Hand-over note after the visit to the army medical training unit.

They want a tracked, unmanned carrier that takes one casualty, lying down, from a forward position back to the ambulance point, so that no bearer party has to cross open ground. It is steered by radio or by the person on board. They expect twenty a year.

What they need:
- Payload 150 kg. The structure must stand twice that.
- The lying surface no more than 700 mm above the ground, so that two people can load it. A litter 600 mm wide must fit in.
- Overall no more than 2.2 m long, 1.9 m wide and 1.1 m high, and 600 kg empty, for their trailer.
- At least 200 mm of ground clearance.
- At least 10 km/h on the level, and 10 km on soft ground between charges.
- Short slopes of 30 degrees, loaded. It must hold itself there with the power off.
- It must turn on the spot on level ground.
- 8 kW of continuous drive power, charged from the 51.2 V chargers they already own.
- Anyone beside it or on it must be able to stop it. If it dies, another vehicle must be able to tow it away without tools.
- Mud, rain, dust and thrown stones are the normal condition. The casualty must be kept clear of the moving tracks.
- Wearing parts, or the stock to make them, must come from ordinary civilian suppliers.

Our side: this goes to our tube and sheet-metal welding shop, which also has lathes. The cutting table takes nothing longer than 3 m, and there will be no moulds or casting patterns for this job.

---

## What the slope and the mud ask for

I budget 450 kg empty, but my sum of the groups comes to about 516 kg, so I size for 666 kg loaded, a weight of 6.53 kN. With 15% rolling resistance, a 30 degree slope asks 6.53 × (0.50 + 0.13) = 4.1 kN. At the belt's 379 mm radius that is 780 N m a side.

Turning on the spot is the other hard case. With grip 0.7 and the weight over the axles, scrubbing takes 0.7 × 6.53 × 450 / 1,260 = 1.63 kN a side. Rolling adds 0.49 kN, which makes 804 N m. I therefore ask for 1,000 N m peak a side.

## Lying between the tracks

A deck above the tracks would be simple and wide. But the cleats reach 816 mm above the ground, already past the 700 mm limit. So the casualty lies in a channel between the track units, 756 mm wide between the fender walls. The hand grips leave 630 mm for the litter.

The hull is a box 756 mm wide and 1,640 mm long, from 240 to 580 mm above the ground. Its height follows the final drive: a 45-tooth chain wheel on an axle 408 mm up has to turn inside it. The pad's top comes out at 613 mm.

## Car wheels inside a belt

A toothed sprocket with separate road wheels would drive the track without slip. It would also need its own springing and teeth matched to the track. I use two car wheels in tandem on each side instead, 900 mm apart, with 15 inch rims and 750 mm tyres. They drive the belt by friction, carry the load and act as springs, and any tyre dealer has them. The price is that grip between tyre and wet belt has to be proved.

The track is 380 mm wide, of 8 mm EP 400/3 conveyor belting. A whole loop is about 4.19 m, too long for the table, so each is two halves joined by hinged splices. At a mud window 240 mm of belt remains, breaking at 240 × 400 N = 96 kN against a peak drive pull of 2.6 kN. The riveted splices are weaker, and their rated pull has still to be checked. Forty-eight sawn S355 channels cross each track. Their bolts also hold pairs of bent guide teeth in wear plate, which straddle the tyre.

## One motor a side, inside the hull

Geared motors in all four wheels would put motors and cables out in the mud. I choose one brake gearmotor a side: 4 kW at 4,000 rpm, 9.5 N m rated, 25 N m peak. The gearbox gives 16:1 and the chains 3:1. At 85%, 25 × 48 × 0.85 = 1,020 N m, which I rate at 1,000; the continuous rating is 380 N m.

Each gearmotor reaches 260 mm inward from its seat, more than the 218 mm to the middle. The two motors therefore lie one ahead of the other across the middle bay.

From each gearbox two 12B chains run to the front and rear axles in closed cases. If one wheel takes all the torque, its chain pulls 1,000 / 0.1366 = 7.3 kN, a quarter of the standard's 28.9 kN breaking load. An idler on a screw takes up each chain.

## Axles that also tension the track

Each C45 stub axle runs in two sealed 6208 bearings with centres 198 mm apart. The wheel's centre is 99 mm outside the outer bearing. With the whole weight on one wheel, the 40 mm shaft sees 6.53 kN × 99 mm / 6,283 mm³ = 103 MPa in bending, and peak torque adds 1,000 N m / 12,566 mm³ = 80 MPa in shear. Torsion is worst at the 35 mm neck beside the spline: 1,000 N m / 8,418 mm³ = 119 MPa. The shoulder has a 1 mm fillet, the largest that the bearing's corner clears. These sums leave out notches and the pull of belt and chain; fatigue has to be worked out with them.

The bearing tube is welded to a flange. At the front this flange slides on slotted plates, 35 mm forward and 15 mm back, drawn by an M16 screw and clamped by four bolts. The slot ends are the stops.

## A hull of sawn tube and cut sheet

At twenty a year, sawn tube and laser-cut plate need no tooling beyond a welding jig. Rails, posts and cross members are 50 × 50 × 2 mm S235 tube. Twice the payload at the middle of one upper cross member gives 2.94 kN × 656 / 4 = 483 N m, just under 100 MPa at the rivet-nut hole. Plates that carry the drive and axles are S355.

Axles and hubs are turned, but their splines must be cut outside the shop. The bearing seats in the tubes and the hubs' wheel faces are finished after welding, because welding moves them. The deck is 3 mm aluminium. Fenders are 1.5 mm aluminium, bent and welded, then bonded to steel brackets. A plain wall closes each fender toward the casualty.

## Power, stopping and cables

A 51.2 V, 100 Ah lithium iron phosphate pack sits in the front bay, and the electronics box in the rear one. Current passes a 300 A fuse, an isolator and a contactor to copper bars and two motor controllers on the tail. The pack gives 300 A at peak, so each controller may draw 150 A.

Four stop buttons in series, on the console, both fenders and the tail, feed the contactor and both spring brakes. Opening any one stops the vehicle without software. So would a fender button's lead if the track tore it off, in the middle of open ground. Each lead therefore goes straight through the fender wall and runs along the casualty's side of it, bonded on, to a plug on the console. Each brake holds 16 × 48 = 768 N m at the wheels; a 30 degree slope asks 6.53 × 0.5 × 379 / 2 = 619 N m. For towing, two ratcheting T-handles on the tail release the brakes by cable, and a 12 mm plate eye stands at each end.

Leads run under the deck through two plastic combs and enter the box through glands. Two filter fans in the nose blow through the hull to four outlets in the tail. Bulkheads keep this air out of the chain cases. There are no hoses.

## Building it and getting back in

The hull is welded and painted first. Gearmotors go down into the middle bay, then chain wheels into their cases, and the axle units are pushed through them from outside. Idlers, chains, battery, box and leads follow. Gaskets, deck and case covers close the hull before the fenders go on. Each track is built up round its two wheels and pushed on to the hubs with them.

For service the pad, straps and screws come off, and the two fender leads are unplugged from the console. The deck is lifted with its console, and one connector under it is unplugged. Rubber plugs give a socket access to the axle end bolts, the front idler screws and, with the chains off, the gearbox bolts.

## Check against the brief

- Payload 150 kg, structure for twice that: to be tested. The upper cross members hold by calculation; the whole carrier has still to be loaded.
- Lying height 700 mm: met for the pad, 613 mm; not shown with a litter, whose bed may stand only 87 mm above its feet.
- Litter 600 mm wide: met for the width, 630 mm between the grips; missed for holding it. The straps go over it; nothing latches it. On a 30 degree slope it could slide off the tail, so the deck needs clamps that grip its poles. To draw them I need the length and height of the litters they use, the thickness of the poles and the places of the feet; 1,435 mm is free between head pad and tail.
- Size: met without the leg tray, about 1,922 × 1,673 × 963 mm. The tray takes the length to 2,186 mm, only 14 mm under the limit, so it has to be measured again with the tray on.
- Mass 600 kg: to be weighed. My estimate is 516 kg, over my own 450 kg budget.
- Clearance 200 mm: met, 236 mm under the drain plugs before the tyres settle.
- Speed 10 km/h: met, 4,000 / 48 = 83 rpm, or 11.9 km/h.
- Range 10 km: to be tested. 5.12 kWh at 70% against 980 N gives 13 km.
- 30 degree slope: the torque suffices, 780 of 1,000 N m, but at twice the motors' rating, so for minutes only. They climb about 9 degrees continuously. With only the weight pressing them on the belt, the tyres need a grip of 4.1 / (6.53 × 0.866) = 0.73, too much for a wet belt, so its pretension has to be worked out and then tested.
- Holding without power: brake torque met, 768 against 619 N m; belt grip again to be tested.
- Turning on the spot: torque met on the level. On a slope of about 10 degrees it uses the whole peak.
- Steering: provided by radio; missed on board for a casualty lying face up. The joystick is behind the head and must come to the hand, with a view ahead.
- 8 kW and 51.2 V: met by rating, with two 4 kW motors. The hull's cooling at 8 kW is still to be calculated, and the buyer must say whether the chargers' plugs and current suit the 30 A socket.
- Stopping: met for anyone on it with an arm free, at its nose, at its tail or beside it. The console's button is 0.73 m in from the left fender's edge and 0.94 m from the right one's, too far to reach across a running track. Each fender therefore has its own, halfway along its top and 230 mm in from the outer edge, within a step of anyone beside the track.
- Towing without tools: the brake releases and the eyes provide for it; to be tested.
- Mud, rain and stones: gaskets, seals and filters are provided; to be tested.
- Casualty clear of the tracks: met beside the body by the fender walls, missed for the lower legs. Those of a 1.8 m person reach about 365 mm past the hull's tail, and a leg that hangs down there can touch a track. A leg tray with closed sides must be added behind the tail, with the stop button and brake handles there kept in reach; the carrier then measures 1,001 + 820 + 365 = 2,186 mm, still within 2.2 m. Its brackets have to be worked out for a loaded litter set down on its edge, and the button and handles need new places, because it would cover them where they are.
- Civilian wearing parts: met, except that the pinions, with their splined bore, still need a supplier. Tyres, bearings, seals and chains are bought; belts, guides and chain wheels are cut here from trade stock.

The weakest spot I know of is one wheel taking a side's whole torque. The 7.3 kN in one chain then loads the idler's cap and the gearbox's seat hard, and both need a load test before anyone rides.

To the buyer: the model that follows doesn't yet have the litter clamps, the leg tray or a joystick at the casualty's hand with a view ahead. All three hold up its release, and no casualty should ride until the clamps and the tray are fitted.

design.py (build123d, millimetres) builds the pieces and their assembly, and ends with product, the parts list, where each made piece names the folder of its shop programs. Its other words: bodies: what moves as one, the first standing still; joins: how the copies of a body hold; joints: a tree, each at 0 in the pose drawn; stops: copies that meet at the end of a range; couples: gears, screws, belts and cables; rolls: how it runs on the floor; cables: drawn only; order: each copy with the way it comes from, and how far; show: about six seconds of the product at work; along: threaded on before the wire is fixed; carries: the load of its use; yearly: how many are made in a year; spec: the ratings, loads, sizes and flows of such a product; drives: what moves each axis; tools: tool points with their payload. Part 1 of 4:

FILE: design.py
"""Tracked casualty carrier. x to its right, y forward, z up; the origin lies on the floor between the axles."""

from math import acos, asin, atan2, copysign, cos, degrees, dist, hypot, pi, radians, sin, tan

from build123d import *


# ---------------------------------------------------------------- sizes: wheels and tracks
WHEELBASE = 900
TRACK_X = 630  # from the middle to each track's centre line
TYRE_R, TYRE_W = 375, 250
RIM_R, RIM_LIP_R, RIM_W = 190.5, 208, 178  # rim 15 x 7J
STUD_CIRCLE, STUDS, PILOT_D, DISC_T = 139.7, 5, 108, 5  # wheel face 5 x 139.7, centre bore 108
TRACK_W, BELT_T, SAG_RADIUS = 380, 8, 2200
CLEATS, CLEAT_W, CLEAT_H, CLEAT_T = 48, 25, 25, 2
CLEAT_BOLTS_X = (-174, -148, 148, 174)
GUIDE_T, GUIDE_W, GUIDE_TIP_W, GUIDE_BEND_R, GUIDE_TAPER = 4, 32, 18, 12, 35  # in wear plate one tooth bears 1.4 kN from the tyre's wall
GUIDE_LINE = ((185, GUIDE_T / 2), (118, GUIDE_T / 2), (132.5, 64))  # foot's end, heel, tip
MUD_WINDOW = (140, 42)
SPLICE_GAP, SPLICE_T, SPLICE_W, SPLICE_GRIP, SPLICE_CLEAT = 14, 1.5, 88, 10, 60  # the plates squeeze the belt by 1
SPLICE_ROWS, SPLICE_PITCH, SPLICE_HOLE = (27, 37), 20, 6  # 17 staggered rivets in each belt end
SPLICE_RIVETS = [(k * SPLICE_PITCH, SPLICE_ROWS[k % 2]) for k in range(-8, 9)]
AXLE_Z = TYRE_R + BELT_T + CLEAT_H
BELT_R = TYRE_R + BELT_T / 2
SAG_ANGLE = asin(WHEELBASE / 2 / (SAG_RADIUS + BELT_R))
SAG_Z = (SAG_RADIUS + BELT_R) * cos(SAG_ANGLE)
HALF_LOOP = WHEELBASE / 2 + BELT_R * (pi + SAG_ANGLE) + SAG_RADIUS * SAG_ANGLE
CLEAT_PITCH = (HALF_LOOP - 2 * SPLICE_CLEAT) / (CLEATS // 2 - 1)

# ---------------------------------------------------------------- sizes: frame
TUBE, TUBE_WALL, LIGHT_TUBE, LIGHT_WALL = 50, 2, 25, 1.5
HULL_X, HULL_Y, FLOOR_Z, TOP_Z = 378, 820, 240, 580
RAIL_X, INNER_X = HULL_X - TUBE / 2, HULL_X - TUBE
END_Y, CROSS_Y, POST_Y = HULL_Y - TUBE / 2, 265, 635
BAY = END_Y - CROSS_Y - TUBE
POST_H, MID_Z = TOP_Z - FLOOR_Z - 2 * TUBE, (TOP_Z + FLOOR_Z) / 2
PAN_T, SKIN_T, CASE_T, DRIVE_T, AXLE_PLATE_T, LUG_T = 1.5, 1.5, 1.2, 4, 6, 6
SIDE_X, CASE_X, PANEL_Y = HULL_X - 4, 222, END_Y - 20  # faces of the side plates, case walls and end plates
CASE_END, ACCESS_D = 650, 30  # where a chain case ends, and the plugged holes that let a socket reach its bolts
LEDGE_X, LEDGE_Z = 212.5, TOP_Z - LIGHT_TUBE
BEARER_L, BEARER_TOP, BEARER_SPAN = 2 * (CASE_X - CASE_T), FLOOR_Z + LIGHT_TUBE, 180
VENT_D, DRAIN_D, DRAINS = 4, 12, ((0, -520), (0, 0), (0, 520), (275, 0), (-275, 0))
RIVET_NUT_D, RIVET_NUT_RIM, RIVET_NUT_HEAD, RIVET_NUT_DEPTH = {6: 9, 8: 11}, 2, 1.5, 17  # body for each thread; the head is the M6's
CLEAR = {3: 3.4, 4: 4.5, 5: 5.5, 6: 6.6, 8: 9, 10: 11, 12: 13, 16: 17}  # ISO 273 clearance holes
CLINCH_D = {3: 4.2, 4: 5.4, 6: 8.7}  # holes for standoffs and self-clinching nuts
EYE_AT, EYE_R, EYE_HOLE, EYE_T = (45, 140), 40, 44, 12  # the tow eye's centre, from the foot of the cross member
EYE_STEM, EYE_ROOT = (-36, -4), 80  # its stem, welded between the upper and the lower cross member

# ---------------------------------------------------------------- sizes: axle unit, by distance from the middle
BEARING_D, BEARING_OD, BEARING_W = 40, 80, 18  # ball bearing 6208
SEAL_D, SEAL_W = 50, 10  # shaft seal 50 x 80 x 10
HOUSING_X, HOUSING_L, HOUSING_STOCK, HOUSING_BORE = 324, 230, 90, 70
HOUSING_D, WAIST_D, HOUSING_SEAT = 88, 78, 80  # turned pilot, waist, and bearing seats J7
HOUSING_WAIST = ((HOUSING_D, 66), (WAIST_D, 70), (WAIST_D, 180), (HOUSING_STOCK, 194))  # diameter and distance from the inner end
FLOAT, CIRCLIP_D, CIRCLIP_T, CIRCLIP_GROOVE = 1.5, 83.5, 2.5, 2.65  # the inner bearing floats, a circlip DIN 472 holds the outer one
SPACER_L, SPACER_D, SPACER_BORE = 180, 48.3, 40.3
SHOULDER_X = HOUSING_X + 2 * BEARING_W + SPACER_L
WHEEL_FACE_X = TRACK_X - 10
HUB_D, HUB_T, HUB_BOSS_D, HUB_BOSS_L, HUB_BORE, PILOT_L, PILOT_BORE, STUD_KNURL = 175, 10, 70, 12, 45, 12, 94, 12.5
SPROCKET_HUB_L, SPROCKET_HUB_D, SPROCKET_FLANGE_T, SPROCKET_SPIGOT, SPROCKET_NOSE = 56, 110, 18, 62, 50
SPROCKET_BOLT_CIRCLE, SPROCKET_BOLTS = 88, 6
SPROCKET_X = HOUSING_X - SPROCKET_HUB_L / 2
AXLE_X = HOUSING_X - SPROCKET_HUB_L + 1  # 1 short of the hub, so that the end bolt clamps
AXLE_SEAT, AXLE_WAIST, AXLE_SPIGOT = 40.01, 39.5, 44.9  # bearing seats k5
SHOULDER_R = 1  # the largest fillet that a 6208's corner clears
SPLINE_TEETH, SPLINE_MODULE, SPLINE_ANGLE, SPLINE_SHIFT = 24, 1.5, 20, 0.8  # involute spline JIS D 2001 39 x 24 x 1.5, on axles and gearbox shafts
SPLINE_SHAFT, SPLINE_HUB, SPLINE_PLAY = (35.4, 38.7), (36, 39.45), 0.1  # minor and major diameters
SPLINE_L, SPLINE_RELIEF, SPLINE_LEAD = 40, 35, 41  # full teeth, the neck where the hob runs out, and the hub's lead-in
END_THREAD, END_THREAD_L, END_DRILL_L, CAP_D, CAP_T = 12, 26, 32, 50, 12
FLANGE, FLANGE_T, FLANGE_BOLTS = 216, 8, (100, 186)  # the bolts lie outside the wheel hub
RIB_R, RIB_L, RIB_T, RIB_SNIPE, RIBS = 120, 105, 4, 17, 4  # gussets between flange and tube
NUT_BAR, NUT_BAR_T, KEEPER, KEEPER_T = (130, 25), 12, (30, 30, 15), 2
SLIDE = (-15, 35)  # travel of the front axles; the track is taut at 2, and the rest takes up 1.6% of its length
DRAW_LUG, DRAW_LUG_L, DRAW_LUG_Y, DRAW_THREAD, DRAW_PITCH, DRAW_L, ANCHOR_Y = 30, 45, 85, 16, 2, 110, 650
ANCHOR_H, GUSSET, GUSSET_Z = 72, (26, 30), 32
DRAW_X = SIDE_X + FLANGE_T + DRAW_LUG / 2

# ---------------------------------------------------------------- sizes: drive
PITCH, ROLLER_D, LINKS = 19.05, 12.07, {"rear": 80, "front": 82}  # roller chain ISO 606 12B-1
PINION_TEETH, WHEEL_TEETH, SPROCKET_T = 15, 45, 10
SEAT_R, FLANK_R, TOOTH_H, SIDE_RELIEF = 6.17, {PINION_TEETH: 32, WHEEL_TEETH: 100}, 4, (7, 1.9)  # the middle of ISO 606's tooth gaps
ROW = (SPROCKET_FLANGE_T + SPROCKET_T) / 2  # each chain lies this far to one side of the hubs' middle
GEARBOX_X, GEARBOX_T, GEARBOX_R, SPIGOT_D = CASE_X - DRIVE_T, 90, 85, 110
LAY_Y, MOTOR_Y, STAGES = 85, 150, (4, 4)
GEARBOX_BOLTS = [(y, z) for y in (-62, MOTOR_Y + 62) for z in (-62, 62)]
MOTOR_D, MOTOR_L, COWL_D, COWL_L, BRAKE_D, BRAKE_L = 170, 115, 174, 30, 118, 55
LEVER_L, LEVER_BACK, LEVER_SWING, RELEASE_STROKE, RELEASE_L = 118, 38, 10, 20, 60  # a brake's hand release, and the handle that pulls it
PINION_L = 52
PINION_Z = SPROCKET_X - PINION_L / 2 - GEARBOX_X
IDLER_Y, IDLER_W, IDLER_BORE, IDLER_THREAD, IDLER_PITCH = 160, 18, 16.2, 16, 2
IDLER_LOWEST = 100  # under the axles; a front idler stands at 95 with its axle right forward
COLUMN, COLUMN_H, COLUMN_SLOT, COLUMN_BACK = (30, 60), 230, 26, 31  # the slotted tube that an idler's block slides in, behind its chain
BLOCK, BLOCK_H, BLOCK_BOLT_Z = (55, 25), 60, 20
LIFT_X, LIFT_THREAD, LIFT_THREAD_L, LIFT_L = 18, 10, 25, 140  # the screw that the block hangs on
COLUMN_LUG, COLUMN_LUG_H, COLUMN_CAP_T = 16, 12, 6
WEB_T, WEB_Y, WEB_Z, WEB_TOP_W = 3, 24, (300, 550), 10  # two webs tie each column to its drive plate
IDLER_SPACER_D, SHORT_SPACER = 25, COLUMN_BACK - (BLOCK[1] + IDLER_W) / 2

# ---------------------------------------------------------------- sizes: fenders and deck
FENDER_W, FENDER_T, FENDER_BEND_R, FENDER_LIP, FENDER_TOP = 460, 1.5, 2, 22, 930
FENDER_LINE = ((-920, 465), (-920, 575), (-805, FENDER_TOP), (750, FENDER_TOP), (1000, 665), (1000, 540))
BRACKET, BRACKET_W, UPRIGHT_WALL, ARM_WALL, SLEEVE_D = 40, 20, 2, 1.5, 12
KNEE, KNEE_INSET, KNEE_T, EDGE_RAIL_L = 85, 6, 2, 1530  # a bracket's corner gusset, and the rail under the hood's outer edge
BOSS_D, BOSS_L, BOSS_THREAD_L = 16, TUBE + FENDER_T, 20  # tapped boss of bright bar h11 through the top rail
BRACKETS_Y, BRACKET_BOLTS_Z = (-POST_Y, -CROSS_Y, CROSS_Y, POST_Y), (485, TOP_Z - TUBE / 2)
ARM_Z = FENDER_TOP - FENDER_T / 2 - BRACKET / 2
ARM_X, ARM_L, UPRIGHT_L = HULL_X + FENDER_T + 1, FENDER_W - BRACKET_W - 8, ARM_Z - BRACKET / 2 - FENDER_LINE[0][1]
GRIP_D, GRIP_OUT, GRIP_BEND_R, GRIP_Z, GRIP_THREAD_L, GRIP_DRILL_L = 16, 55, 30, 865, 18, 22
GRIP_L = POST_Y - CROSS_Y
FENDER_STOP_X, FENDER_GLAND_Z, STOP_PLUG_Z = HULL_X - FENDER_T + FENDER_W / 2, 870, 24  # a stop button in the middle of each hood, its lead's gland in the wall, and its plug on the console
DECK_T, DECK_X, GASKET_T = 3, LEDGE_X - 0.5, 2.2
DECK_Z = TOP_Z + RIVET_NUT_HEAD  # the panels seat on the rivet nuts, which leaves the sponge gaskets 32% squeezed
DECK_TOP = DECK_Z + DECK_T
COVER_X = (DECK_X + 1, HULL_X - 2)
CROSSES_Y = (-END_Y, -CROSS_Y, CROSS_Y, END_Y)
BAYS_Y = (-(END_Y + CROSS_Y) / 2, 0, (END_Y + CROSS_Y) / 2)
RAIL_SCREWS_Y, STRAPS_Y = (-780, *range(-600, 601, 200), 780), (-400, 0, 400)
DECK_SCREWS_X, COVER_SCREW_X, LEDGE_SCREW_Y = (170, 0, -170), 240, 85
DECK_SCREWS = [(x, y) for x in DECK_SCREWS_X for y in CROSSES_Y]
LEDGE_SCREWS = [(s * LEDGE_X, y + k * LEDGE_SCREW_Y) for s in (1, -1) for y in BAYS_Y for k in (1, -1)]  # each holds the edges of deck and cover
COVER_SCREWS = [(RAIL_X, y) for y in RAIL_SCREWS_Y] + [(COVER_SCREW_X, y) for y in CROSSES_Y]
PAD, PAD_T, PAD_R, PAD_Y, CLOTH_T, STRAP_T = (580, 1360), 25, 40, -80, 1, 2
TAPE, TAPE_T, TAPES_X, TAPES_Y = (38, 340), 2, (-270, -85, 85, 270), 470  # hook and loop under the pad
PAD_Z, HEAD_PAD = DECK_TOP + TAPE_T, (340, 92)
CONSOLE, CONSOLE_H, CONSOLE_Y, CONSOLE_FOOT = (300, 120), 85, 700, 26
CONSOLE_SCREWS = [(x, y) for x in (-166, 166) for y in (-35, 35)]
STOP_X, MODE_X, RADIO_X, STICK_X, CAMERA_Z, PANEL_HOLE = -105, -40, 30, 105, 35, 22.5  # 22 mm panel controls
STRIP_Y, STRIP_SCREW_X, CONNECTOR_AT, CONNECTOR_H = -35, 42, (-115, -35), 18  # from the console's centre

# ---------------------------------------------------------------- sizes: electrics
SHEET_T, SHEET_BEND_R = 2, 2.5  # box and console
BATTERY, BATTERY_Y, MAT_T, TRAY_H, TRAY_PLAY, TRAY_BEND_R = (320, 390, 220), 515, 5, 30, 2, 2
BATTERY_Z = BEARER_TOP + SKIN_T + 0.7 * MAT_T  # weight and straps squeeze the mats by 30%
HOLD_DOWN_W, HOLD_DOWN_T, HOLD_DOWN_X, TERMINAL_Y, TERMINAL_H = 30, 3, 184, 530, 9
TRAY_WINDOWS = ((0, 120), (145, 50), (-145, 50))  # place and length
BOX, BOX_H, BOX_Y, BOX_FLANGE, MOUNT_X, MOUNT_H = (320, 220), 105, -520, 18, 140, 20
BOX_Z = BEARER_TOP + RIVET_NUT_HEAD + MOUNT_H
MOUNTS = [(x, y) for x in (-MOUNT_X, MOUNT_X) for y in (-BEARER_SPAN / 2, BEARER_SPAN / 2)]
LID_GASKET_T, LID_STOP, LID_SCREW_OUT = 3, 2, 11  # the lid seats on its nuts, with the gasket 33% squeezed
LID_SCREWS = [(x, s * (BOX[1] / 2 + LID_SCREW_OUT)) for x in (-145, 0, 145) for s in (1, -1)] + [(s * (BOX[0] / 2 + LID_SCREW_OUT), 0) for s in (1, -1)]
BAR, BAR_X, BAR_Y, BAR_POSTS, BAR_PITCH, INSULATOR_H, LUG_PALM = (134, 20, 10), 78, -45, 110, 25, 25, 2.5
LOW_ROW, HIGH_ROW, GLAND_D, GLAND_L = 45, 80, 20, 25  # heights of the box's glands
CONTACTOR_AT, CONTACTOR_H, CONTACTOR_STUD, CONTACTOR_EAR = (-92, 45), 68, 14, 36
CONVERTER_AT, CONVERTER_H, CONVERTER_EAR = (110, 40), 30, 42
BOARD, BOARD_T, BOARD_AT, BOARD_HOLES, STANDOFF_H, SOCKET_H = (110, 80), 1.6, (5, 45), (100, 70), 10, 9
PLUGS = {"supply": (47, 0), "stop": (35, -32), "can": (5, -32), "contactor": (-33, -32),
         "right brake": (-25, 32), "left brake": (15, 32), "console": (-48, 0), "fan": (38, 32)}  # on the board
REAR_POWER = [(s * BAR_X + k * BAR_PITCH, LOW_ROW) for s in (-1, 1) for k in (-1, 1)] + [(CONTACTOR_AT[0] - CONTACTOR_STUD, HIGH_ROW)]
REAR_SIGNAL, FRONT_POWER = [(40, HIGH_ROW), (120, HIGH_ROW)], [(BAR_X, LOW_ROW)]
FRONT_SIGNAL = [(BOARD_AT[0] + PLUGS[name][0], z) for name, z in (("right brake", LOW_ROW), ("left brake", LOW_ROW), ("console", HIGH_ROW), ("fan", HIGH_ROW))]
REAR_GLANDS, FRONT_GLANDS = REAR_POWER + REAR_SIGNAL, FRONT_POWER + FRONT_SIGNAL
BOX_SCREWS = [(CONTACTOR_AT[0], CONTACTOR_AT[1] + s * CONTACTOR_EAR) for s in (1, -1)]
BOX_SCREWS += [(CONVERTER_AT[0], CONVERTER_AT[1] + s * CONVERTER_EAR) for s in (1, -1)]
INSULATORS = [(s * BAR_X + k * BAR_POSTS / 2, BAR_Y) for s in (-1, 1) for k in (-1, 1)]
STANDOFFS = [(BOARD_AT[0] + s * BOARD_HOLES[0] / 2, BOARD_AT[1] + k * BOARD_HOLES[1] / 2) for s in (1, -1) for k in (1, -1)]
CONTROLLER, CONTROLLER_Z, CONTROLLER_WINDOW, CONTROLLER_SCREWS = (140, 190), 425, (100, 130), (120, 168)
ISOLATOR_AT, ISOLATOR_HOLE, ISOLATOR_SCREWS = (-183, 390), 47, 46
TAIL_STOP_AT, CHARGE_AT, RELEASE_AT = (183, 480), (183, 415), (183, 322)
FAN, FAN_T, FAN_HOLE, FAN_SCREWS, FAN_AT, FAN_LEAD = 124, 35, 116, 105, (150, 462), (28, 40)  # fan face 120, holes on 105
OUTLET, OUTLET_T, OUTLET_HOLE, OUTLET_SCREWS = 97, 8, 88, 82.5  # fan face 92, holes on 82.5
OUTLETS_AT = [(x, z) for x in (-274, 274) for z in (355, 465)]
LANE_Z, PHASE_PITCH = 512, 30  # height of the cable run under the deck
BRAKE_LANE, HALL_LANE, PACK_LANE, SIGNAL_LANE, FAN_LANE = 8, 25, 140, 170, 185
PHASE_LANES = [BAR_X + k * PHASE_PITCH for k in (-1, 0, 1)]
COMB, COMB_T, COMB_SCREW_X, COMB_SLEEVE_D = (396, 72), 8, 100, 9

SIDES = (1, -1)  # right, left
CORNERS = [(s, k * WHEELBASE / 2) for s in SIDES for k in (-1, 1)]  # right rear, right front, left rear, left front
ON_BASE = (Align.CENTER, Align.CENTER, Align.MIN)
HANGING = (Align.CENTER, Align.CENTER, Align.MAX)


# ---------------------------------------------------------------- sections and paths
def tube_section(side, wall, plane, other=None):
    with BuildSketch(plane) as section:
        RectangleRounded(side, other or side, 2 * wall)
        RectangleRounded(side - 2 * wall, (other or side) - 2 * wall, wall, mode=Mode.SUBTRACT)
    return section.sketch


def channel_section(width, height, wall):
    with BuildSketch(Plane.YZ) as section:
        Rectangle(width, height, align=(Align.CENTER, Align.MIN))
        with Locations((0, wall)):
            Rectangle(width - 2 * wall, height, align=(Align.CENTER, Align.MIN), mode=Mode.SUBTRACT)
    return section.sketch


def strip_section(line, thickness, bend_r, plane):
    """Bent sheet seen from its edge, from the corners of its middle line."""
    with BuildSketch(plane) as section:
        with BuildLine():
            FilletPolyline(*line, radius=bend_r + thickness / 2)
        trace(line_width=thickness)
    return section.sketch


def half_section(*points):
    """A turned piece's section, as (diameter, z) corners."""
    with BuildSketch(Plane.XZ) as section:
        Polygon(*[(d / 2, z) for d, z in points], align=None)
    return section.sketch


def hat_line(width, height, foot=0, thickness=SHEET_T):
    """Middle line of a U, by its outside sizes, with its back on 0; foot turns the edges outward."""
    x, top = (width - thickness) / 2, height - thickness / 2
    right = [(x, thickness / 2), (x, top), (width / 2 + foot, top)] if foot else [(x, thickness / 2), (x, height)]
    return [(-a, b) for a, b in reversed(right)] + right


def pitch_radius(teeth):
    return PITCH / 2 / sin(pi / teeth)


def sprocket_outline(teeth):
    """Tooth form for ISO 606 12B, with a roller seat on +x."""
    half, seat_angle, tip_r, flank_r = 180 / teeth, 130 - 90 / teeth, pitch_radius(teeth) + TOOTH_H, FLANK_R[teeth]
    roller, outwards = Vector(pitch_radius(teeth), 0), Vector(-1, 0).rotate(Axis.Z, -seat_angle / 2)
    foot, centre = roller + outwards * SEAT_R, roller + outwards * (SEAT_R + flank_r)
    to_axis = acos((centre.length ** 2 + flank_r ** 2 - tip_r ** 2) / (2 * centre.length * flank_r))
    tip = centre - centre.normalized().rotate(Axis.Z, degrees(to_axis)) * flank_r
    flank = [foot, centre + ((foot + tip) / 2 - centre).normalized() * flank_r, tip]
    across = lambda p, turn=0: Vector(p.X, -p.Y).rotate(Axis.Z, turn)
    with BuildSketch() as outline:
        with BuildLine():
            for k in range(teeth):
                at = lambda p: p.rotate(Axis.Z, 2 * half * k)
                ThreePointArc(at(across(foot)), at(roller - Vector(SEAT_R, 0)), at(foot))
                ThreePointArc(*[at(p) for p in flank])
                Line(at(tip), at(across(tip, 2 * half)))
                ThreePointArc(*[at(across(p, 2 * half)) for p in reversed(flank)])
        make_face()
    return outline.sketch


def spline_outline(minor, major, play):
    """Involute spline with a gap on +x; play thickens the teeth."""
    pitch_d, step = SPLINE_TEETH * SPLINE_MODULE, 360 / SPLINE_TEETH
    pressure = lambda d: acos(pitch_d * cos(radians(SPLINE_ANGLE)) / d)
    involute = lambda d: tan(pressure(d)) - pressure(d)
    thickness = SPLINE_MODULE * (pi / 2 + 2 * SPLINE_SHIFT * tan(radians(SPLINE_ANGLE))) + play
    half = lambda d: degrees(thickness / pitch_d + involute(pitch_d) - involute(d))
    flank = (minor, (minor + major) / 2, major)
    with BuildSketch() as outline:
        with BuildLine():
            for k in range(SPLINE_TEETH):
                at = lambda d, turn: Vector(d / 2, 0).rotate(Axis.Z, (k + 0.5) * step + turn)
                ThreePointArc(*[at(d, -half(d)) for d in flank])
                ThreePointArc(*[at(major, turn) for turn in (-half(major), 0, half(major))])
                ThreePointArc(*[at(d, half(d)) for d in reversed(flank)])
                ThreePointArc(*[at(minor, turn) for turn in (half(minor), step / 2, step - half(minor))])
        make_face()
    return outline.sketch


def spline_gaps(z=0):
    """What the hob takes off a shaft."""
    with BuildSketch(Plane.XY.offset(z)) as gaps:
        Circle(BEARING_D / 2 + 1)
        add(spline_outline(SPLINE_SHAFT[0], BEARING_D, -SPLINE_PLAY / 2), mode=Mode.SUBTRACT)
    return gaps.sketch


def chain_runs(drop):
    """Arc and straight at pinion, idler and chain wheel: centre, signed radius, headings in and out, and lengths in links."""
    wheels = [((0, 0), 1, PINION_TEETH), ((IDLER_Y, -drop), -1, PINION_TEETH), ((WHEELBASE / 2, 0), 1, WHEEL_TEETH)]
    straights = []
    for (a, way_a, teeth_a), (b, way_b, teeth_b) in zip(wheels, wheels[1:] + wheels[:1]):
        lean = asin((way_b * pitch_radius(teeth_b) - way_a * pitch_radius(teeth_a)) / dist(a, b))
        straights.append((atan2(b[1] - a[1], b[0] - a[0]) - lean, dist(a, b) * cos(lean) / PITCH))
    return [(centre, way * pitch_radius(teeth), straights[k - 1][0], straights[k][0],
             way * (straights[k][0] - straights[k - 1][0]) % (2 * pi) * teeth / (2 * pi), straights[k][1])
            for k, (centre, way, teeth) in enumerate(wheels)]


def idler_drop(links):
    """How far under the axles the idler stands when the chain is just tight."""
    high, low = 0, IDLER_LOWEST
    for _ in range(30):
        drop = (high + low) / 2
        high, low = (drop, low) if sum(run[4] + run[5] for run in chain_runs(drop)) > links else (high, drop)
    return drop


def chain_rollers(drop):
    """Every roller's centre, and the angle of one seated roller on each of the three sprockets."""
    rollers, seated, runs = [], [], chain_runs(drop)
    along = (pi - runs[0][2]) * PINION_TEETH / (2 * pi) % 1
    for (cx, cy), r, enters, leaves, arc, straight in runs:
        step = 2 * asin(PITCH / 2 / r)
        seated.append(degrees(enters + along * step) - (90 if r > 0 else -90))
        while along < arc + straight:
            heading, beyond = enters + min(along, arc) * step, max(along - arc, 0) * PITCH
            rollers.append((cx + r * sin(heading) + beyond * cos(leaves), cy - r * cos(heading) + beyond * sin(leaves)))
            along += 1
        along -= arc + straight
    return rollers, seated


def on_belt(run):
    """A place on the middle of the belt's front half, measured from the bottom splice; its z points into the loop."""
    wrapped = (run - WHEELBASE / 2) / BELT_R
    if wrapped < 0:
        return Pos(0, run, -BELT_R)
    if wrapped < pi + SAG_ANGLE:
        return Pos(0, WHEELBASE / 2, 0) * Rot(degrees(wrapped), 0, 0) * Pos(0, 0, -BELT_R)
    return Pos(0, 0, SAG_Z) * Rot(180 + degrees((HALF_LOOP - run) / SAG_RADIUS), 0, 0) * Pos(0, 0, SAG_RADIUS)


def hood_facets():
    """Each flat of the fender: its start and way in the side view, the run of its lips, and the mitre at their two ends."""
    corners = [Vector(p) for p in FENDER_LINE]
    ways = [(b - a).normalized() for a, b in zip(corners, corners[1:])]
    mitres = [0, *[tan(radians(abs(u.get_angle(v))) / 2) for u, v in zip(ways, ways[1:])], 0]
    inset = [m * (FENDER_BEND_R + FENDER_T / 2) + FENDER_T * bool(m) for m in mitres]
    return [(corners[k] + way * inset[k], way, (corners[k + 1] - corners[k]).length - inset[k] - inset[k + 1], mitres[k], mitres[k + 1])
            for k, way in enumerate(ways)]


IDLER_DROP = {end: idler_drop(links) for end, links in LINKS.items()}
SEATED = {end: chain_rollers(drop)[1] for end, drop in IDLER_DROP.items()}  # at pinion, idler and chain wheel
CLEAT_RUNS = [SPLICE_CLEAT + k * CLEAT_PITCH for k in range(CLEATS // 2)]
WINDOW_RUNS = [run + CLEAT_PITCH / 2 for run in CLEAT_RUNS[:-1]]
SPLICE_HOLES = [(x, run) for x, y in SPLICE_RIVETS for run in (y, HALF_LOOP - y)]
HOOD_FLAT_W = FENDER_W - 2 * (FENDER_BEND_R + FENDER_T)
TRAY = [size + 2 * (TRAY_PLAY + SKIN_T) for size in BATTERY[:2]]
HOLD_DOWN_H = BATTERY_Z + BATTERY[2] + HOLD_DOWN_T - BEARER_TOP - RIVET_NUT_HEAD
HOLD_DOWN_LINE = hat_line(TRAY[0] + 2 * HOLD_DOWN_T + 1, HOLD_DOWN_H, 30, HOLD_DOWN_T)
PLATE_W, PLATE_Y = POST_Y - CROSS_Y - TUBE, (POST_Y + CROSS_Y) / 2


# ---------------------------------------------------------------- frame
def make_top_rail():
    with BuildPart() as rail:
        extrude(tube_section(TUBE, TUBE_WALL, Plane.XZ), HULL_Y, both=True)
        with Locations(*[(0, y, TUBE / 2) for y in RAIL_SCREWS_Y]):
            Hole(RIVET_NUT_D[6] / 2, 2 * TUBE_WALL)
        with Locations(*[Pos(TUBE / 2, y, 0) * Rot(0, 90, 0) for y in BRACKETS_Y]):
            Hole(BOSS_D / 2)
    return rail.part


def make_rail_boss():
    with BuildPart() as boss:
        Cylinder(BOSS_D / 2, BOSS_L, align=HANGING)
        Hole(8 / 2, BOSS_THREAD_L)
        Hole(6.8 / 2, BOSS_THREAD_L + 4)
    return boss.part


def make_bottom_rail():
    with BuildPart() as rail:
        extrude(tube_section(TUBE, TUBE_WALL, Plane.XZ), HULL_Y, both=True)
    return rail.part


def make_top_cross_member():
    with BuildPart() as member:
        extrude(tube_section(TUBE, TUBE_WALL, Plane.YZ), INNER_X, both=True)
        with Locations(*[(x, 0, TUBE / 2) for x in (*DECK_SCREWS_X, COVER_SCREW_X, -COVER_SCREW_X)]):
            Hole(RIVET_NUT_D[6] / 2, 2 * TUBE_WALL)
        with Locations(*[Pos(s * COMB_SCREW_X, TUBE / 2, 0) * Rot(-90, 0, 0) for s in SIDES]):
            Hole(RIVET_NUT_D[6] / 2, 2 * TUBE_WALL)
    return member.part


def make_bottom_cross_member():
    with BuildPart() as member:
        extrude(tube_section(TUBE, TUBE_WALL, Plane.YZ), INNER_X, both=True)
        with Locations(Pos(0, -TUBE / 2, 0) * Rot(90, 0, 0)):
            Hole(VENT_D / 2, 2 * TUBE_WALL)
    return member.part


def make_post():
    with BuildPart() as post:
        extrude(tube_section(TUBE, TUBE_WALL, Plane.XY), POST_H / 2, both=True)
        with Locations(Pos(TUBE / 2, 0, BRACKET_BOLTS_Z[0] - MID_Z) * Rot(0, 90, 0)):  # on a corner post it is the vent, and faces in
            Hole(RIVET_NUT_D[8] / 2, 2 * TUBE_WALL)
    return post.part


def make_ledge():
    with BuildPart() as ledge:
        extrude(tube_section(LIGHT_TUBE, LIGHT_WALL, Plane.XZ), BAY / 2, both=True)
        with Locations(*[(0, k * LEDGE_SCREW_Y, LIGHT_TUBE / 2) for k in SIDES]):
            Hole(RIVET_NUT_D[6] / 2, 2 * TUBE_WALL)
        with Locations(Pos(-LIGHT_TUBE / 2, 0, 0) * Rot(0, -90, 0)):
            Hole(VENT_D / 2, 2 * TUBE_WALL)
    return ledge.part


def make_bearer():
    with BuildPart() as bearer:
        extrude(tube_section(LIGHT_TUBE, LIGHT_WALL, Plane.YZ), BEARER_L / 2, both=True)
        with Locations(*[(s * x, 0, LIGHT_TUBE / 2) for s in SIDES for x in (MOUNT_X, HOLD_DOWN_X)]):
            Hole(RIVET_NUT_D[6] / 2, 2 * TUBE_WALL)
    return bearer.part


def make_belly_pan():
    with BuildPart() as pan:
        with BuildSketch():
            RectangleRounded(2 * INNER_X + 30, 2 * END_Y - 20, 10)
            with Locations(*DRAINS):
                Circle(DRAIN_D / 2, mode=Mode.SUBTRACT)
        extrude(amount=PAN_T)
    return pan.part


def make_rear_axle_plate():
    with BuildPart() as plate:
        with BuildSketch():
            Rectangle(PLATE_W, POST_H)
            with Locations((PLATE_Y - WHEELBASE / 2, AXLE_Z - MID_Z)):
                Circle(HOUSING_D / 2 + 0.3, mode=Mode.SUBTRACT)
                with GridLocations(*FLANGE_BOLTS, 2, 2):
                    Circle(CLEAR[12] / 2, mode=Mode.SUBTRACT)
        extrude(amount=AXLE_PLATE_T)
    return plate.part


def make_front_axle_plate():
    travel = SLIDE[1] - SLIDE[0]
    with BuildPart() as plate:
        with BuildSketch():
            Rectangle(PLATE_W, POST_H)
            with Locations((WHEELBASE / 2 + sum(SLIDE) / 2 - PLATE_Y, AXLE_Z - MID_Z)):
                SlotOverall(HOUSING_D + travel, HOUSING_D + 0.6, mode=Mode.SUBTRACT)  # guides the bearing tube; its ends are the stops
                with GridLocations(*FLANGE_BOLTS, 2, 2):
                    SlotCenterToCenter(travel, CLEAR[12], mode=Mode.SUBTRACT)
        extrude(amount=AXLE_PLATE_T)
    return plate.part


def make_side_plate():
    with BuildPart() as plate:
        with BuildSketch():
            with Locations((0, MID_Z - AXLE_Z)):
                Rectangle(BAY, POST_H)
            with Locations(*GEARBOX_BOLTS):
                Circle(ACCESS_D / 2, mode=Mode.SUBTRACT)
        extrude(amount=SKIN_T)
    return plate.part


def make_side_skin():
    with BuildPart() as skin:
        with BuildSketch():
            Rectangle(END_Y - POST_Y - TUBE, POST_H)
        extrude(amount=SKIN_T)
    return skin.part


def make_drive_plate():
    with BuildPart() as plate:
        with BuildSketch():
            with Locations((0, (FLOOR_Z + LEDGE_Z) / 2 - AXLE_Z)):
                Rectangle(BAY, LEDGE_Z - FLOOR_Z)
            Circle(SPIGOT_D / 2 + 0.2, mode=Mode.SUBTRACT)
            with Locations(*GEARBOX_BOLTS):
                Circle(CLEAR[10] / 2, mode=Mode.SUBTRACT)
        extrude(amount=DRIVE_T)
    return plate.part


def make_case_wall():
    near, far, under = BAY / 2, CASE_END + CASE_T, TOP_Z - TUBE
    with BuildPart() as wall:
        with BuildSketch():
            Polygon((near, FLOOR_Z), (far, FLOOR_Z), (far, LEDGE_Z), (near + TUBE, LEDGE_Z), (near + TUBE, under), (near, under), align=None)
            with Locations((WHEELBASE / 2, AXLE_Z)):
                Circle(ACCESS_D / 2, mode=Mode.SUBTRACT)
        extrude(amount=CASE_T)
    return wall.part


def make_case_end():
    ledge = LEDGE_X + LIGHT_TUBE / 2
    with BuildPart() as end:
        with BuildSketch():
            Polygon((CASE_X, FLOOR_Z), (INNER_X, FLOOR_Z), (INNER_X, TOP_Z), (ledge, TOP_Z), (ledge, LEDGE_Z), (CASE_X, LEDGE_Z), align=None)
        extrude(amount=CASE_T)
    return end.part


def make_nose_plate():
    with BuildPart() as plate:
        with BuildSketch():
            Rectangle(2 * INNER_X, POST_H)
            with Locations(*[(s * FAN_AT[0], FAN_AT[1] - MID_Z) for s in SIDES]):
                Circle(FAN_HOLE / 2, mode=Mode.SUBTRACT)
                with GridLocations(FAN_SCREWS, FAN_SCREWS, 2, 2):
                    Circle(CLINCH_D[4] / 2, mode=Mode.SUBTRACT)
        extrude(amount=SKIN_T)
    return plate.part


def make_tail_plate():
    with BuildPart() as plate:
        with BuildSketch():
            Rectangle(2 * INNER_X, POST_H)
            with Locations(*[(s * BAR_X, CONTROLLER_Z - MID_Z) for s in SIDES]):
                RectangleRounded(*CONTROLLER_WINDOW, 8, mode=Mode.SUBTRACT)
                with GridLocations(*CONTROLLER_SCREWS, 2, 2):
                    Circle(CLEAR[6] / 2, mode=Mode.SUBTRACT)
            with Locations((ISOLATOR_AT[0], ISOLATOR_AT[1] - MID_Z)):
                Circle(ISOLATOR_HOLE / 2, mode=Mode.SUBTRACT)
                with GridLocations(ISOLATOR_SCREWS, ISOLATOR_SCREWS, 2, 2):
                    Circle(CLEAR[4] / 2, mode=Mode.SUBTRACT)
            with Locations(*[(x, z - MID_Z) for x, z in (TAIL_STOP_AT, CHARGE_AT)], *[(s * RELEASE_AT[0], RELEASE_AT[1] - MID_Z) for s in SIDES]):
                Circle(PANEL_HOLE / 2, mode=Mode.SUBTRACT)
            with Locations(*[(x, z - MID_Z) for x, z in OUTLETS_AT]):
                Circle(OUTLET_HOLE / 2, mode=Mode.SUBTRACT)
                with GridLocations(OUTLET_SCREWS, OUTLET_SCREWS, 2, 2):
                    Circle(CLINCH_D[4] / 2, mode=Mode.SUBTRACT)
        extrude(amount=SKIN_T)
    return plate.part


def make_tow_eye():
    (y, z), (back, front), top = EYE_AT, EYE_STEM, TUBE + POST_H
    lean = atan2(EYE_ROOT, y - front) - asin(EYE_R / hypot(EYE_ROOT, y - front))
    nose, rise = y + EYE_R * sin(lean), EYE_R * cos(lean)
    with BuildPart() as eye:
        with BuildSketch():
            Polygon((back, TUBE), (front, TUBE), (front, z - EYE_ROOT), (nose, z - rise), (nose, z + rise), (front, z + EYE_ROOT), (front, top), (back, top), align=None)
            with Locations(EYE_AT):
                Circle(EYE_R)
                Circle(EYE_HOLE / 2, mode=Mode.SUBTRACT)
        extrude(amount=EYE_T)
    return eye.part


def make_anchor_lug():
    with BuildPart() as lug:
        with BuildSketch() as outline:
            with Locations((HULL_X - DRAW_X, 0)):
                Rectangle(DRAW_X - HULL_X + 22, ANCHOR_H, align=(Align.MIN, Align.CENTER))
            fillet(outline.vertices().group_by(Axis.X)[-1], 12)
            Circle(DRAW_THREAD / 2 + 0.2, mode=Mode.SUBTRACT)
        extrude(amount=LUG_T)
    return lug.part


def make_anchor_gusset():
    out, back = GUSSET
    with BuildPart() as gusset:
        with BuildSketch():
            Polygon((0, 0), (0, -back), (LUG_T, -back), (out, -LUG_T), (out, 0), align=None)
        extrude(amount=LUG_T)
    return gusset.part


def tray_windows():
    with BuildSketch() as windows:
        for y, length in TRAY_WINDOWS:
            with Locations((0, y)):
                RectangleRounded(BATTERY[0] - 50, length, 15)
    return windows.sketch


def make_battery_tray():
    with BuildPart() as tray:
        for plane, across, along in ((Plane.XZ, *TRAY), (Plane.YZ, *reversed(TRAY))):
            walls = strip_section(hat_line(across, TRAY_H, thickness=SKIN_T), SKIN_T, TRAY_BEND_R, plane)
            extrude(walls, along / 2 - TRAY_BEND_R - 2 * SKIN_T, both=True)
        extrude(tray_windows(), SKIN_T, mode=Mode.SUBTRACT)
    return tray.part


# ---------------------------------------------------------------- axle unit
INNER_SEAT_L, OUTER_SEAT_Z, CIRCLIP_Z = BEARING_W + FLOAT, BEARING_W + SPACER_L, SHOULDER_X - HOUSING_X


def make_bearing_tube():
    with BuildPart() as tube:
        revolve(half_section((HOUSING_BORE, INNER_SEAT_L), (HOUSING_SEAT, INNER_SEAT_L), (HOUSING_SEAT, 0), (HOUSING_D, 0), *HOUSING_WAIST,
                             (HOUSING_STOCK, HOUSING_L), (HOUSING_SEAT, HOUSING_L), (HOUSING_SEAT, OUTER_SEAT_Z), (HOUSING_BORE, OUTER_SEAT_Z)), Axis.Z)
        rims = tube.edges().filter_by(GeomType.CIRCLE).group_by(Axis.Z)
        chamfer(rims[0] + rims[-1], 1)
        with Locations((0, 0, CIRCLIP_Z)):
            Cylinder(CIRCLIP_D / 2, CIRCLIP_GROOVE, align=ON_BASE, mode=Mode.SUBTRACT)
    return tube.part


def make_axle_flange():
    with BuildPart() as flange:
        with BuildSketch():
            RectangleRounded(FLANGE, FLANGE, 15)
            Circle(HOUSING_D / 2 + 0.1, mode=Mode.SUBTRACT)
            with GridLocations(*FLANGE_BOLTS, 2, 2):
                Circle(CLEAR[12] / 2, mode=Mode.SUBTRACT)
        extrude(amount=FLANGE_T)
    return flange.part


def make_flange_gusset():
    root = WAIST_D / 2
    with BuildPart() as gusset:
        with BuildSketch():
            Polygon((root + RIB_SNIPE, 0), (RIB_R, 0), (RIB_R, RIB_T), (root + RIB_T, RIB_L), (root, RIB_L), (root, RIB_SNIPE), align=None)
        extrude(amount=RIB_T)
    return gusset.part


def make_draw_lug():
    with BuildPart() as lug:
        Box(DRAW_LUG, DRAW_LUG, DRAW_LUG_L, align=ON_BASE)
        Hole(DRAW_THREAD / 2)
    return lug.part


def make_nut_bar():
    with BuildPart() as bar:
        with BuildSketch():
            RectangleRounded(*NUT_BAR, 6)
        extrude(amount=NUT_BAR_T)
        with GridLocations(FLANGE_BOLTS[0], 0, 2, 1):
            Hole(12 / 2)
    return bar.part


def make_nut_keeper():
    length, width, height = KEEPER
    with BuildPart() as keeper:
        extrude(channel_section(width, height, KEEPER_T), length / 2, both=True)
    return keeper.part


INNER_SEAT_Z, SHOULDER_Z, AXLE_L = HOUSING_X - AXLE_X, SHOULDER_X - AXLE_X, WHEEL_FACE_X - AXLE_X
SPLINE_D, RELIEF_Z = SPLINE_SHAFT[1], SPLINE_L + 4.5
AXLE_STEPS = [(SPLINE_D - 2, 0), (SPLINE_D, 1), (SPLINE_D, SPLINE_L), (SPLINE_RELIEF, RELIEF_Z), (SPLINE_RELIEF, INNER_SEAT_Z - 2),
              (SPLINE_D, INNER_SEAT_Z), (AXLE_SEAT, INNER_SEAT_Z + 1),
              (AXLE_SEAT, INNER_SEAT_Z + BEARING_W + 2), (AXLE_WAIST, INNER_SEAT_Z + BEARING_W + 5),
              (AXLE_WAIST, SHOULDER_Z - BEARING_W - 5), (AXLE_SEAT, SHOULDER_Z - BEARING_W - 2),
              (AXLE_SEAT, SHOULDER_Z), (SEAL_D - 1.5, SHOULDER_Z), (SEAL_D, SHOULDER_Z + 2)]
SPIGOT_Z = AXLE_L - HUB_T - HUB_BOSS_L


def make_stub_axle():
    with BuildPart() as axle:
        revolve(half_section((0, 0), *AXLE_STEPS, (SEAL_D, SPIGOT_Z), (AXLE_SPIGOT, SPIGOT_Z), (AXLE_SPIGOT, AXLE_L - 1),
                             (AXLE_SPIGOT - 2, AXLE_L), (0, AXLE_L)), Axis.Z)
        shoulder = axle.edges().filter_by(GeomType.CIRCLE).filter_by_position(Axis.Z, SHOULDER_Z - SHOULDER_R, SHOULDER_Z + SHOULDER_R)
        fillet(shoulder.sort_by(SortBy.RADIUS)[0], SHOULDER_R)
        revolve(half_section((0, 0), (END_THREAD + 2, 0), (END_THREAD, 1), (END_THREAD, END_THREAD_L), (10.2, END_THREAD_L),
                             (10.2, END_DRILL_L), (0, END_DRILL_L + 2)), Axis.Z, mode=Mode.SUBTRACT)
        extrude(spline_gaps(), RELIEF_Z, mode=Mode.SUBTRACT)
    return axle.part


def make_wheel_hub():
    back = -HUB_T - HUB_BOSS_L
    with BuildPart() as hub:
        revolve(half_section((HUB_BORE + 2, back), (HUB_BOSS_D, back), (HUB_BOSS_D, -HUB_T), (HUB_D, -HUB_T), (HUB_D, 0), (PILOT_D, 0),
                             (PILOT_D, PILOT_L - 1), (PILOT_D - 2, PILOT_L), (PILOT_BORE, PILOT_L), (PILOT_BORE, 0), (HUB_BORE, 0),
                             (HUB_BORE, back + 1)), Axis.Z)
        with PolarLocations(STUD_CIRCLE / 2, STUDS):
            Hole(STUD_KNURL / 2)
    return hub.part


def make_bearing_spacer():
    with BuildPart() as spacer:
        Cylinder(SPACER_D / 2, SPACER_L, align=ON_BASE)
        Hole(SPACER_BORE / 2)
    return spacer.part


SPROCKET_HUB_STEPS = [(SPROCKET_NOSE, SPROCKET_HUB_L / 2), (SPROCKET_NOSE, SPROCKET_HUB_L / 2 - 2), (SPROCKET_SPIGOT - 2, SPROCKET_HUB_L / 2 - 2),
                      (SPROCKET_SPIGOT, SPROCKET_HUB_L / 2 - 3), (SPROCKET_SPIGOT, SPROCKET_FLANGE_T / 2), (SPROCKET_HUB_D, SPROCKET_FLANGE_T / 2)]


def make_sprocket_hub():
    """Alike on both sides: the chain wheel goes inside the flange on a front axle, outside it on a rear one."""
    upper = [(SPLINE_HUB[0], (SPROCKET_HUB_L - SPLINE_LEAD + SPLINE_HUB[0]) / 2), (SPLINE_LEAD, SPROCKET_HUB_L / 2), *SPROCKET_HUB_STEPS]
    with BuildPart() as hub:
        revolve(half_section(*upper, *[(d, -z) for d, z in reversed(upper)]), Axis.Z)
        with PolarLocations(SPROCKET_BOLT_CIRCLE / 2, SPROCKET_BOLTS):
            Hole(10 / 2)
        extrude(spline_outline(SPLINE_SHAFT[0], SPLINE_HUB[1], SPLINE_PLAY / 2), SPROCKET_HUB_L, both=True, mode=Mode.SUBTRACT)
    return hub.part


WHEEL_TIP_D = 2 * (pitch_radius(WHEEL_TEETH) + TOOTH_H)


def chain_wheel_outline():
    with BuildSketch() as windows:
        Circle(pitch_radius(WHEEL_TEETH) - 20)
        Circle(SPROCKET_HUB_D / 2 + 4, mode=Mode.SUBTRACT)
        with PolarLocations(SPROCKET_BOLT_CIRCLE, SPROCKET_BOLTS):
            Rectangle(SPROCKET_BOLT_CIRCLE, 18, mode=Mode.SUBTRACT)
        fillet(windows.vertices(), 10)
    with BuildSketch() as outline:
        add(sprocket_outline(WHEEL_TEETH))
        add(windows.sketch, mode=Mode.SUBTRACT)
        Circle(SPROCKET_SPIGOT / 2 + 0.15, mode=Mode.SUBTRACT)
        with PolarLocations(SPROCKET_BOLT_CIRCLE / 2, SPROCKET_BOLTS):
            Circle(CLEAR[10] / 2, mode=Mode.SUBTRACT)
    return outline.sketch


def make_chain_wheel():
    height, depth = SIDE_RELIEF
    with BuildPart() as wheel:
        extrude(chain_wheel_outline(), SPROCKET_T)
        for face, way in ((0, 1), (SPROCKET_T, -1)):  # side relief of the teeth
            revolve(half_section((WHEEL_TIP_D - 2 * height, face), (WHEEL_TIP_D + 2 * height, face), (WHEEL_TIP_D + 2 * height, face + 2 * way * depth)),
                    Axis.Z, mode=Mode.SUBTRACT)
    return wheel.part


def make_end_cap():
    with BuildPart() as cap:
        Cylinder(CAP_D / 2, CAP_T, align=ON_BASE)
        Hole(CLEAR[END_THREAD] / 2)
    return cap.part


# ---------------------------------------------------------------- chain tensioner
SLOT_FOOT, COLUMN_TOP, LUG_X = AXLE_Z - IDLER_LOWEST - FLOOR_Z, FLOOR_Z + COLUMN_H, -(COLUMN[1] + COLUMN_LUG) / 2
CHAIN_X = {"rear": SPROCKET_X + ROW, "front": SPROCKET_X - ROW}


def make_idler_column():
    with BuildPart() as column:
        extrude(tube_section(COLUMN[0], TUBE_WALL, Plane.XY, COLUMN[1]), COLUMN_H)
        with BuildSketch(Plane.YZ):
            with Locations((0, COLUMN_H)):
                SlotCenterToCenter(2 * (COLUMN_H - SLOT_FOOT), COLUMN_SLOT, rotation=90)
        extrude(amount=COLUMN[0], mode=Mode.SUBTRACT)
    return column.part


def make_idler_web(end):
    width, (foot, top) = CHAIN_X[end] - COLUMN_BACK - COLUMN[0] / 2 - CASE_X, WEB_Z
    with BuildPart() as web:
        with BuildSketch():
            Polygon((0, foot), (width, foot), (width, COLUMN_TOP - 5), (WEB_TOP_W, top), (0, top), align=None)
        extrude(amount=WEB_T)
    return web.part


def make_rear_idler_web():
    return make_idler_web("rear")


def make_front_idler_web():
    return make_idler_web("front")


def make_column_lug():
    with BuildPart() as lug:
        Box(COLUMN_LUG, COLUMN_LUG, COLUMN_LUG_H, align=HANGING)
        Hole(6 / 2)
    return lug.part


def make_column_cap():
    with BuildPart() as cap:
        with BuildSketch():
            with Locations((-COLUMN_LUG / 2, 0)):
                RectangleRounded(COLUMN[1] + COLUMN_LUG, COLUMN[0], 2 * TUBE_WALL)
            for x, thread_d in ((LIFT_X, LIFT_THREAD), (LUG_X, 6)):
                with Locations((x, 0)):
                    Circle(CLEAR[thread_d] / 2, mode=Mode.SUBTRACT)
        extrude(amount=COLUMN_CAP_T)
    return cap.part


def make_idler_block():
    with BuildPart() as block:
        with BuildSketch():
            RectangleRounded(*BLOCK, 1)
        extrude(amount=BLOCK_H)
        with Locations(Pos(0, 0, BLOCK_BOLT_Z) * Rot(90, 0, 0)):
            Hole(IDLER_THREAD / 2)
        with Locations((LIFT_X, 0)):
            Hole(LIFT_THREAD / 2)
            Hole(CLEAR[LIFT_THREAD] / 2, BLOCK_H - LIFT_THREAD_L)
    return block.part


def make_short_spacer():
    with BuildPart() as spacer:
        Cylinder(IDLER_SPACER_D / 2, SHORT_SPACER, align=ON_BASE)
        Hole(CLEAR[IDLER_THREAD] / 2)
    return spacer.part


# ---------------------------------------------------------------- track
def make_belt():
    """Half a loop of conveyor belting EP 400/3; a whole one is longer than the cutting table"""
    runs = (SPLICE_GAP / 2, WHEELBASE / 2, HALF_LOOP / 2, HALF_LOOP - SAG_RADIUS * SAG_ANGLE, HALF_LOOP - 100, HALF_LOOP - SPLICE_GAP / 2)
    with BuildPart() as belt:
        with BuildSketch(Plane.YZ):
            with BuildLine():
                faces = [[tuple((on_belt(run) * Pos(0, 0, s * BELT_T / 2)).position)[1:] for run in runs] for s in (1, -1)]
                for points in faces:
                    Line(*points[:2])
                    ThreePointArc(*points[1:4])
                    ThreePointArc(*points[3:])
                for end in (0, -1):
                    Line(faces[0][end], faces[1][end])
            make_face()
        extrude(amount=TRACK_W / 2, both=True)
        with Locations(*[on_belt(run) * Pos(x, 0) for run in CLEAT_RUNS for x in CLEAT_BOLTS_X]):
            Hole(CLEAR[8] / 2, BELT_T)
        with Locations(*[on_belt(run) * Pos(x, 0) for x, run in SPLICE_HOLES]):
            Hole(SPLICE_HOLE / 2, BELT_T)
        with BuildSketch(*[Plane(on_belt(run)) for run in WINDOW_RUNS]):
            SlotOverall(*MUD_WINDOW)
        extrude(amount=BELT_T, both=True, mode=Mode.SUBTRACT)
    return belt.part


def make_cleat():
    with BuildPart() as cleat:
        extrude(channel_section(CLEAT_W, CLEAT_H, CLEAT_T), TRACK_W / 2, both=True)
        with Locations(*[(x, 0) for x in CLEAT_BOLTS_X]):
            Hole(CLEAR[8] / 2)
    return cleat.part

def make_guide():
    heel, tip = [Vector(x, 0, z) for x, z in GUIDE_LINE[1:]]
    with BuildPart() as guide:
        extrude(strip_section(GUIDE_LINE, GUIDE_T, GUIDE_BEND_R, Plane.XZ), GUIDE_W / 2, both=True)
        with BuildSketch(Plane(tip, (tip - heel).normalized(), (tip - heel).cross(Vector(0, 1, 0)))):
            for s in (1, -1):
                Polygon(*[(0, s * GUIDE_TIP_W / 2), (0, s * GUIDE_W / 2), (-GUIDE_TAPER, s * GUIDE_W / 2)][::s], align=None)
        extrude(amount=GUIDE_T, both=True, mode=Mode.SUBTRACT)
        with Locations(*[(x, 0) for x in CLEAT_BOLTS_X[2:]]):
            Hole(CLEAR[8] / 2, 2 * GUIDE_T)
    return guide.part


# ---------------------------------------------------------------- fender
LIP_FLAT = FENDER_LIP - FENDER_BEND_R - FENDER_T


def make_fender_hood():
    middle_r = FENDER_BEND_R + FENDER_T / 2
    with BuildPart() as hood:
        extrude(strip_section(FENDER_LINE, FENDER_T, FENDER_BEND_R, Plane.YZ), HOOD_FLAT_W / 2, both=True)
        for start, way, run, first, last in hood_facets():
            along, inward = Vector(0, way.X, way.Y), Vector(0, way.Y, -way.X)
            for s in SIDES:
                root = Vector(s * HOOD_FLAT_W / 2, start.X, start.Y) + inward * middle_r
                with BuildSketch(Plane(root, -inward, along)):  # the lip's bend
                    Circle(FENDER_BEND_R + FENDER_T)
                    Circle(FENDER_BEND_R, mode=Mode.SUBTRACT)
                    Rectangle(FENDER_LIP, FENDER_LIP, align=(Align.MIN, Align.MIN if s > 0 else Align.MAX), mode=Mode.INTERSECT)
                extrude(amount=run)
                with BuildSketch(Plane(root + Vector(s * middle_r, 0, 0), along, (-1, 0, 0))):  # the lip, mitred to its neighbours
                    Polygon((0, 0), (run, 0), (run - last * LIP_FLAT, LIP_FLAT), (first * LIP_FLAT, LIP_FLAT), align=None)
                extrude(amount=FENDER_T / 2, both=True)
        with Locations((0, 0, FENDER_TOP)):
            Hole(PANEL_HOLE / 2, FENDER_T)
    return hood.part


def make_fender_wall():
    (_, foot), (_, edge) = FENDER_LINE[0], FENDER_LINE[-1]
    with BuildPart() as wall:
        with BuildSketch():
            Polygon(*reversed(FENDER_LINE), (FENDER_LINE[-1][0], foot), align=None)
            offset(amount=-FENDER_BEND_R - FENDER_T, kind=Kind.INTERSECTION)
            with Locations((BRACKETS_Y[0], edge)):
                Rectangle(3 * HULL_Y, POST_H, align=(Align.MIN, Align.MAX), mode=Mode.SUBTRACT)
            with Locations(*[(y, foot) for y in BRACKETS_Y]):
                Rectangle(BRACKET_W + 20, edge - foot, align=(Align.CENTER, Align.MIN))
            for z, d in zip(BRACKET_BOLTS_Z, (RIVET_NUT_D[8] + 2 * RIVET_NUT_RIM + 1, BOSS_D + 6)):  # clear of the rivet nut's head, and of the boss's weld
                with Locations(*[(y, z) for y in BRACKETS_Y]):
                    Circle(d / 2, mode=Mode.SUBTRACT)
            with Locations((0, FENDER_GLAND_Z)):
                Circle(GLAND_D / 2 + 0.2, mode=Mode.SUBTRACT)
            with Locations(*[(y, GRIP_Z) for y in BRACKETS_Y[2:]]):
                Circle(CLEAR[8] / 2, mode=Mode.SUBTRACT)
        extrude(amount=FENDER_T)
    return wall.part


UPRIGHT_HOLES = [z - FENDER_LINE[0][1] for z in (*BRACKET_BOLTS_Z, GRIP_Z)]


def make_fender_upright():
    with BuildPart() as upright:
        extrude(tube_section(BRACKET, UPRIGHT_WALL, Plane.XY, BRACKET_W), UPRIGHT_L)
        with Locations(*[Pos(s * BRACKET / 2, 0, z) * Rot(0, 90 * s, 0) for s in SIDES for z in UPRIGHT_HOLES]):
            CounterSinkHole(SLEEVE_D / 2 + 0.1, SLEEVE_D / 2 + 1, 3 * UPRIGHT_WALL, 90)  # weld chamfer, dressed flush
    return upright.part


def make_crush_sleeve():
    with BuildPart() as sleeve:
        Cylinder(SLEEVE_D / 2, BRACKET, align=ON_BASE)
        Hole(CLEAR[8] / 2)
    return sleeve.part


def make_fender_arm():
    with BuildPart() as arm:
        extrude(tube_section(BRACKET_W, ARM_WALL, Plane.YZ, BRACKET), ARM_L)
    return arm.part


def make_fender_gusset():
    """Laps the side of upright and arm; its origin is their outer corner."""
    inner = BRACKET - KNEE_INSET
    with BuildPart() as gusset:
        with BuildSketch():
            Polygon((KNEE_INSET, KNEE_INSET), (KNEE, KNEE_INSET), (KNEE, inner), (inner, KNEE), (KNEE_INSET, KNEE), align=None)
        extrude(amount=KNEE_T)
    return gusset.part


def make_fender_rail():
    with BuildPart() as rail:
        extrude(tube_section(BRACKET_W, ARM_WALL, Plane.XZ), EDGE_RAIL_L / 2, both=True)
    return rail.part


def make_grip():
    with BuildPart() as grip:
        with BuildLine(Plane.XZ) as path:
            FilletPolyline((-GRIP_L / 2, 0), (-GRIP_L / 2, GRIP_OUT), (GRIP_L / 2, GRIP_OUT), (GRIP_L / 2, 0), radius=GRIP_BEND_R)
        with BuildSketch():
            with Locations((-GRIP_L / 2, 0)):
                Circle(GRIP_D / 2)
        sweep(path=path.line)
        with GridLocations(GRIP_L, 0, 2, 1):
            Hole(8 / 2, GRIP_THREAD_L)
            Hole(6.8 / 2, GRIP_DRILL_L)
    return grip.part


# ---------------------------------------------------------------- deck
CLINCH_AT = [(x, CONSOLE_Y + y) for x, y in CONSOLE_SCREWS]
STRIP_AT = [(s * STRIP_SCREW_X, CONSOLE_Y + STRIP_Y) for s in SIDES]
COVER_W, COVER_MID = COVER_X[1] - COVER_X[0], sum(COVER_X) / 2
COVER_HOLES = [(x - COVER_MID, y) for x, y in COVER_SCREWS + LEDGE_SCREWS if x > 0]
COVER_ACCESS = (CHAIN_X["front"] - COLUMN_BACK, IDLER_Y + LIFT_X)  # over the front idler's screw
FLOOR_SCREWS = DECK_SCREWS + [(s * x, y) for s in SIDES for x, y in COVER_SCREWS]


def make_deck():
    with BuildPart() as deck:
        with BuildSketch():
            RectangleRounded(2 * DECK_X, 2 * HULL_Y - 4, 4)
            for places, d in ((DECK_SCREWS + LEDGE_SCREWS, CLEAR[6]), (CLINCH_AT, CLINCH_D[6]), (STRIP_AT, CLINCH_D[4]),
                              ([(CONNECTOR_AT[0], CONSOLE_Y + CONNECTOR_AT[1])], PANEL_HOLE)):
                with Locations(*places):
                    Circle(d / 2, mode=Mode.SUBTRACT)
        extrude(amount=DECK_T)
    return deck.part


def make_deck_gasket():
    with BuildPart() as gasket:
        with BuildSketch():
            RectangleRounded(2 * DECK_X, 2 * HULL_Y - 4, 4)
            with Locations(*[(0, y) for y in BAYS_Y]):
                RectangleRounded(2 * LEDGE_X - LIGHT_TUBE, BAY, 6, mode=Mode.SUBTRACT)
            with Locations(*DECK_SCREWS, *LEDGE_SCREWS):
                Circle(RIVET_NUT_D[6] / 2 + RIVET_NUT_RIM + 0.5, mode=Mode.SUBTRACT)
        extrude(amount=GASKET_T)
    return gasket.part


def make_case_cover():
    with BuildPart() as cover:
        with BuildSketch():
            RectangleRounded(COVER_W, 2 * HULL_Y - 4, 4)
            with Locations(*COVER_HOLES):
                Circle(CLEAR[6] / 2, mode=Mode.SUBTRACT)
            with Locations((COVER_ACCESS[0] - COVER_MID, COVER_ACCESS[1])):
                Circle(ACCESS_D / 2, mode=Mode.SUBTRACT)
        extrude(amount=DECK_T)
    return cover.part
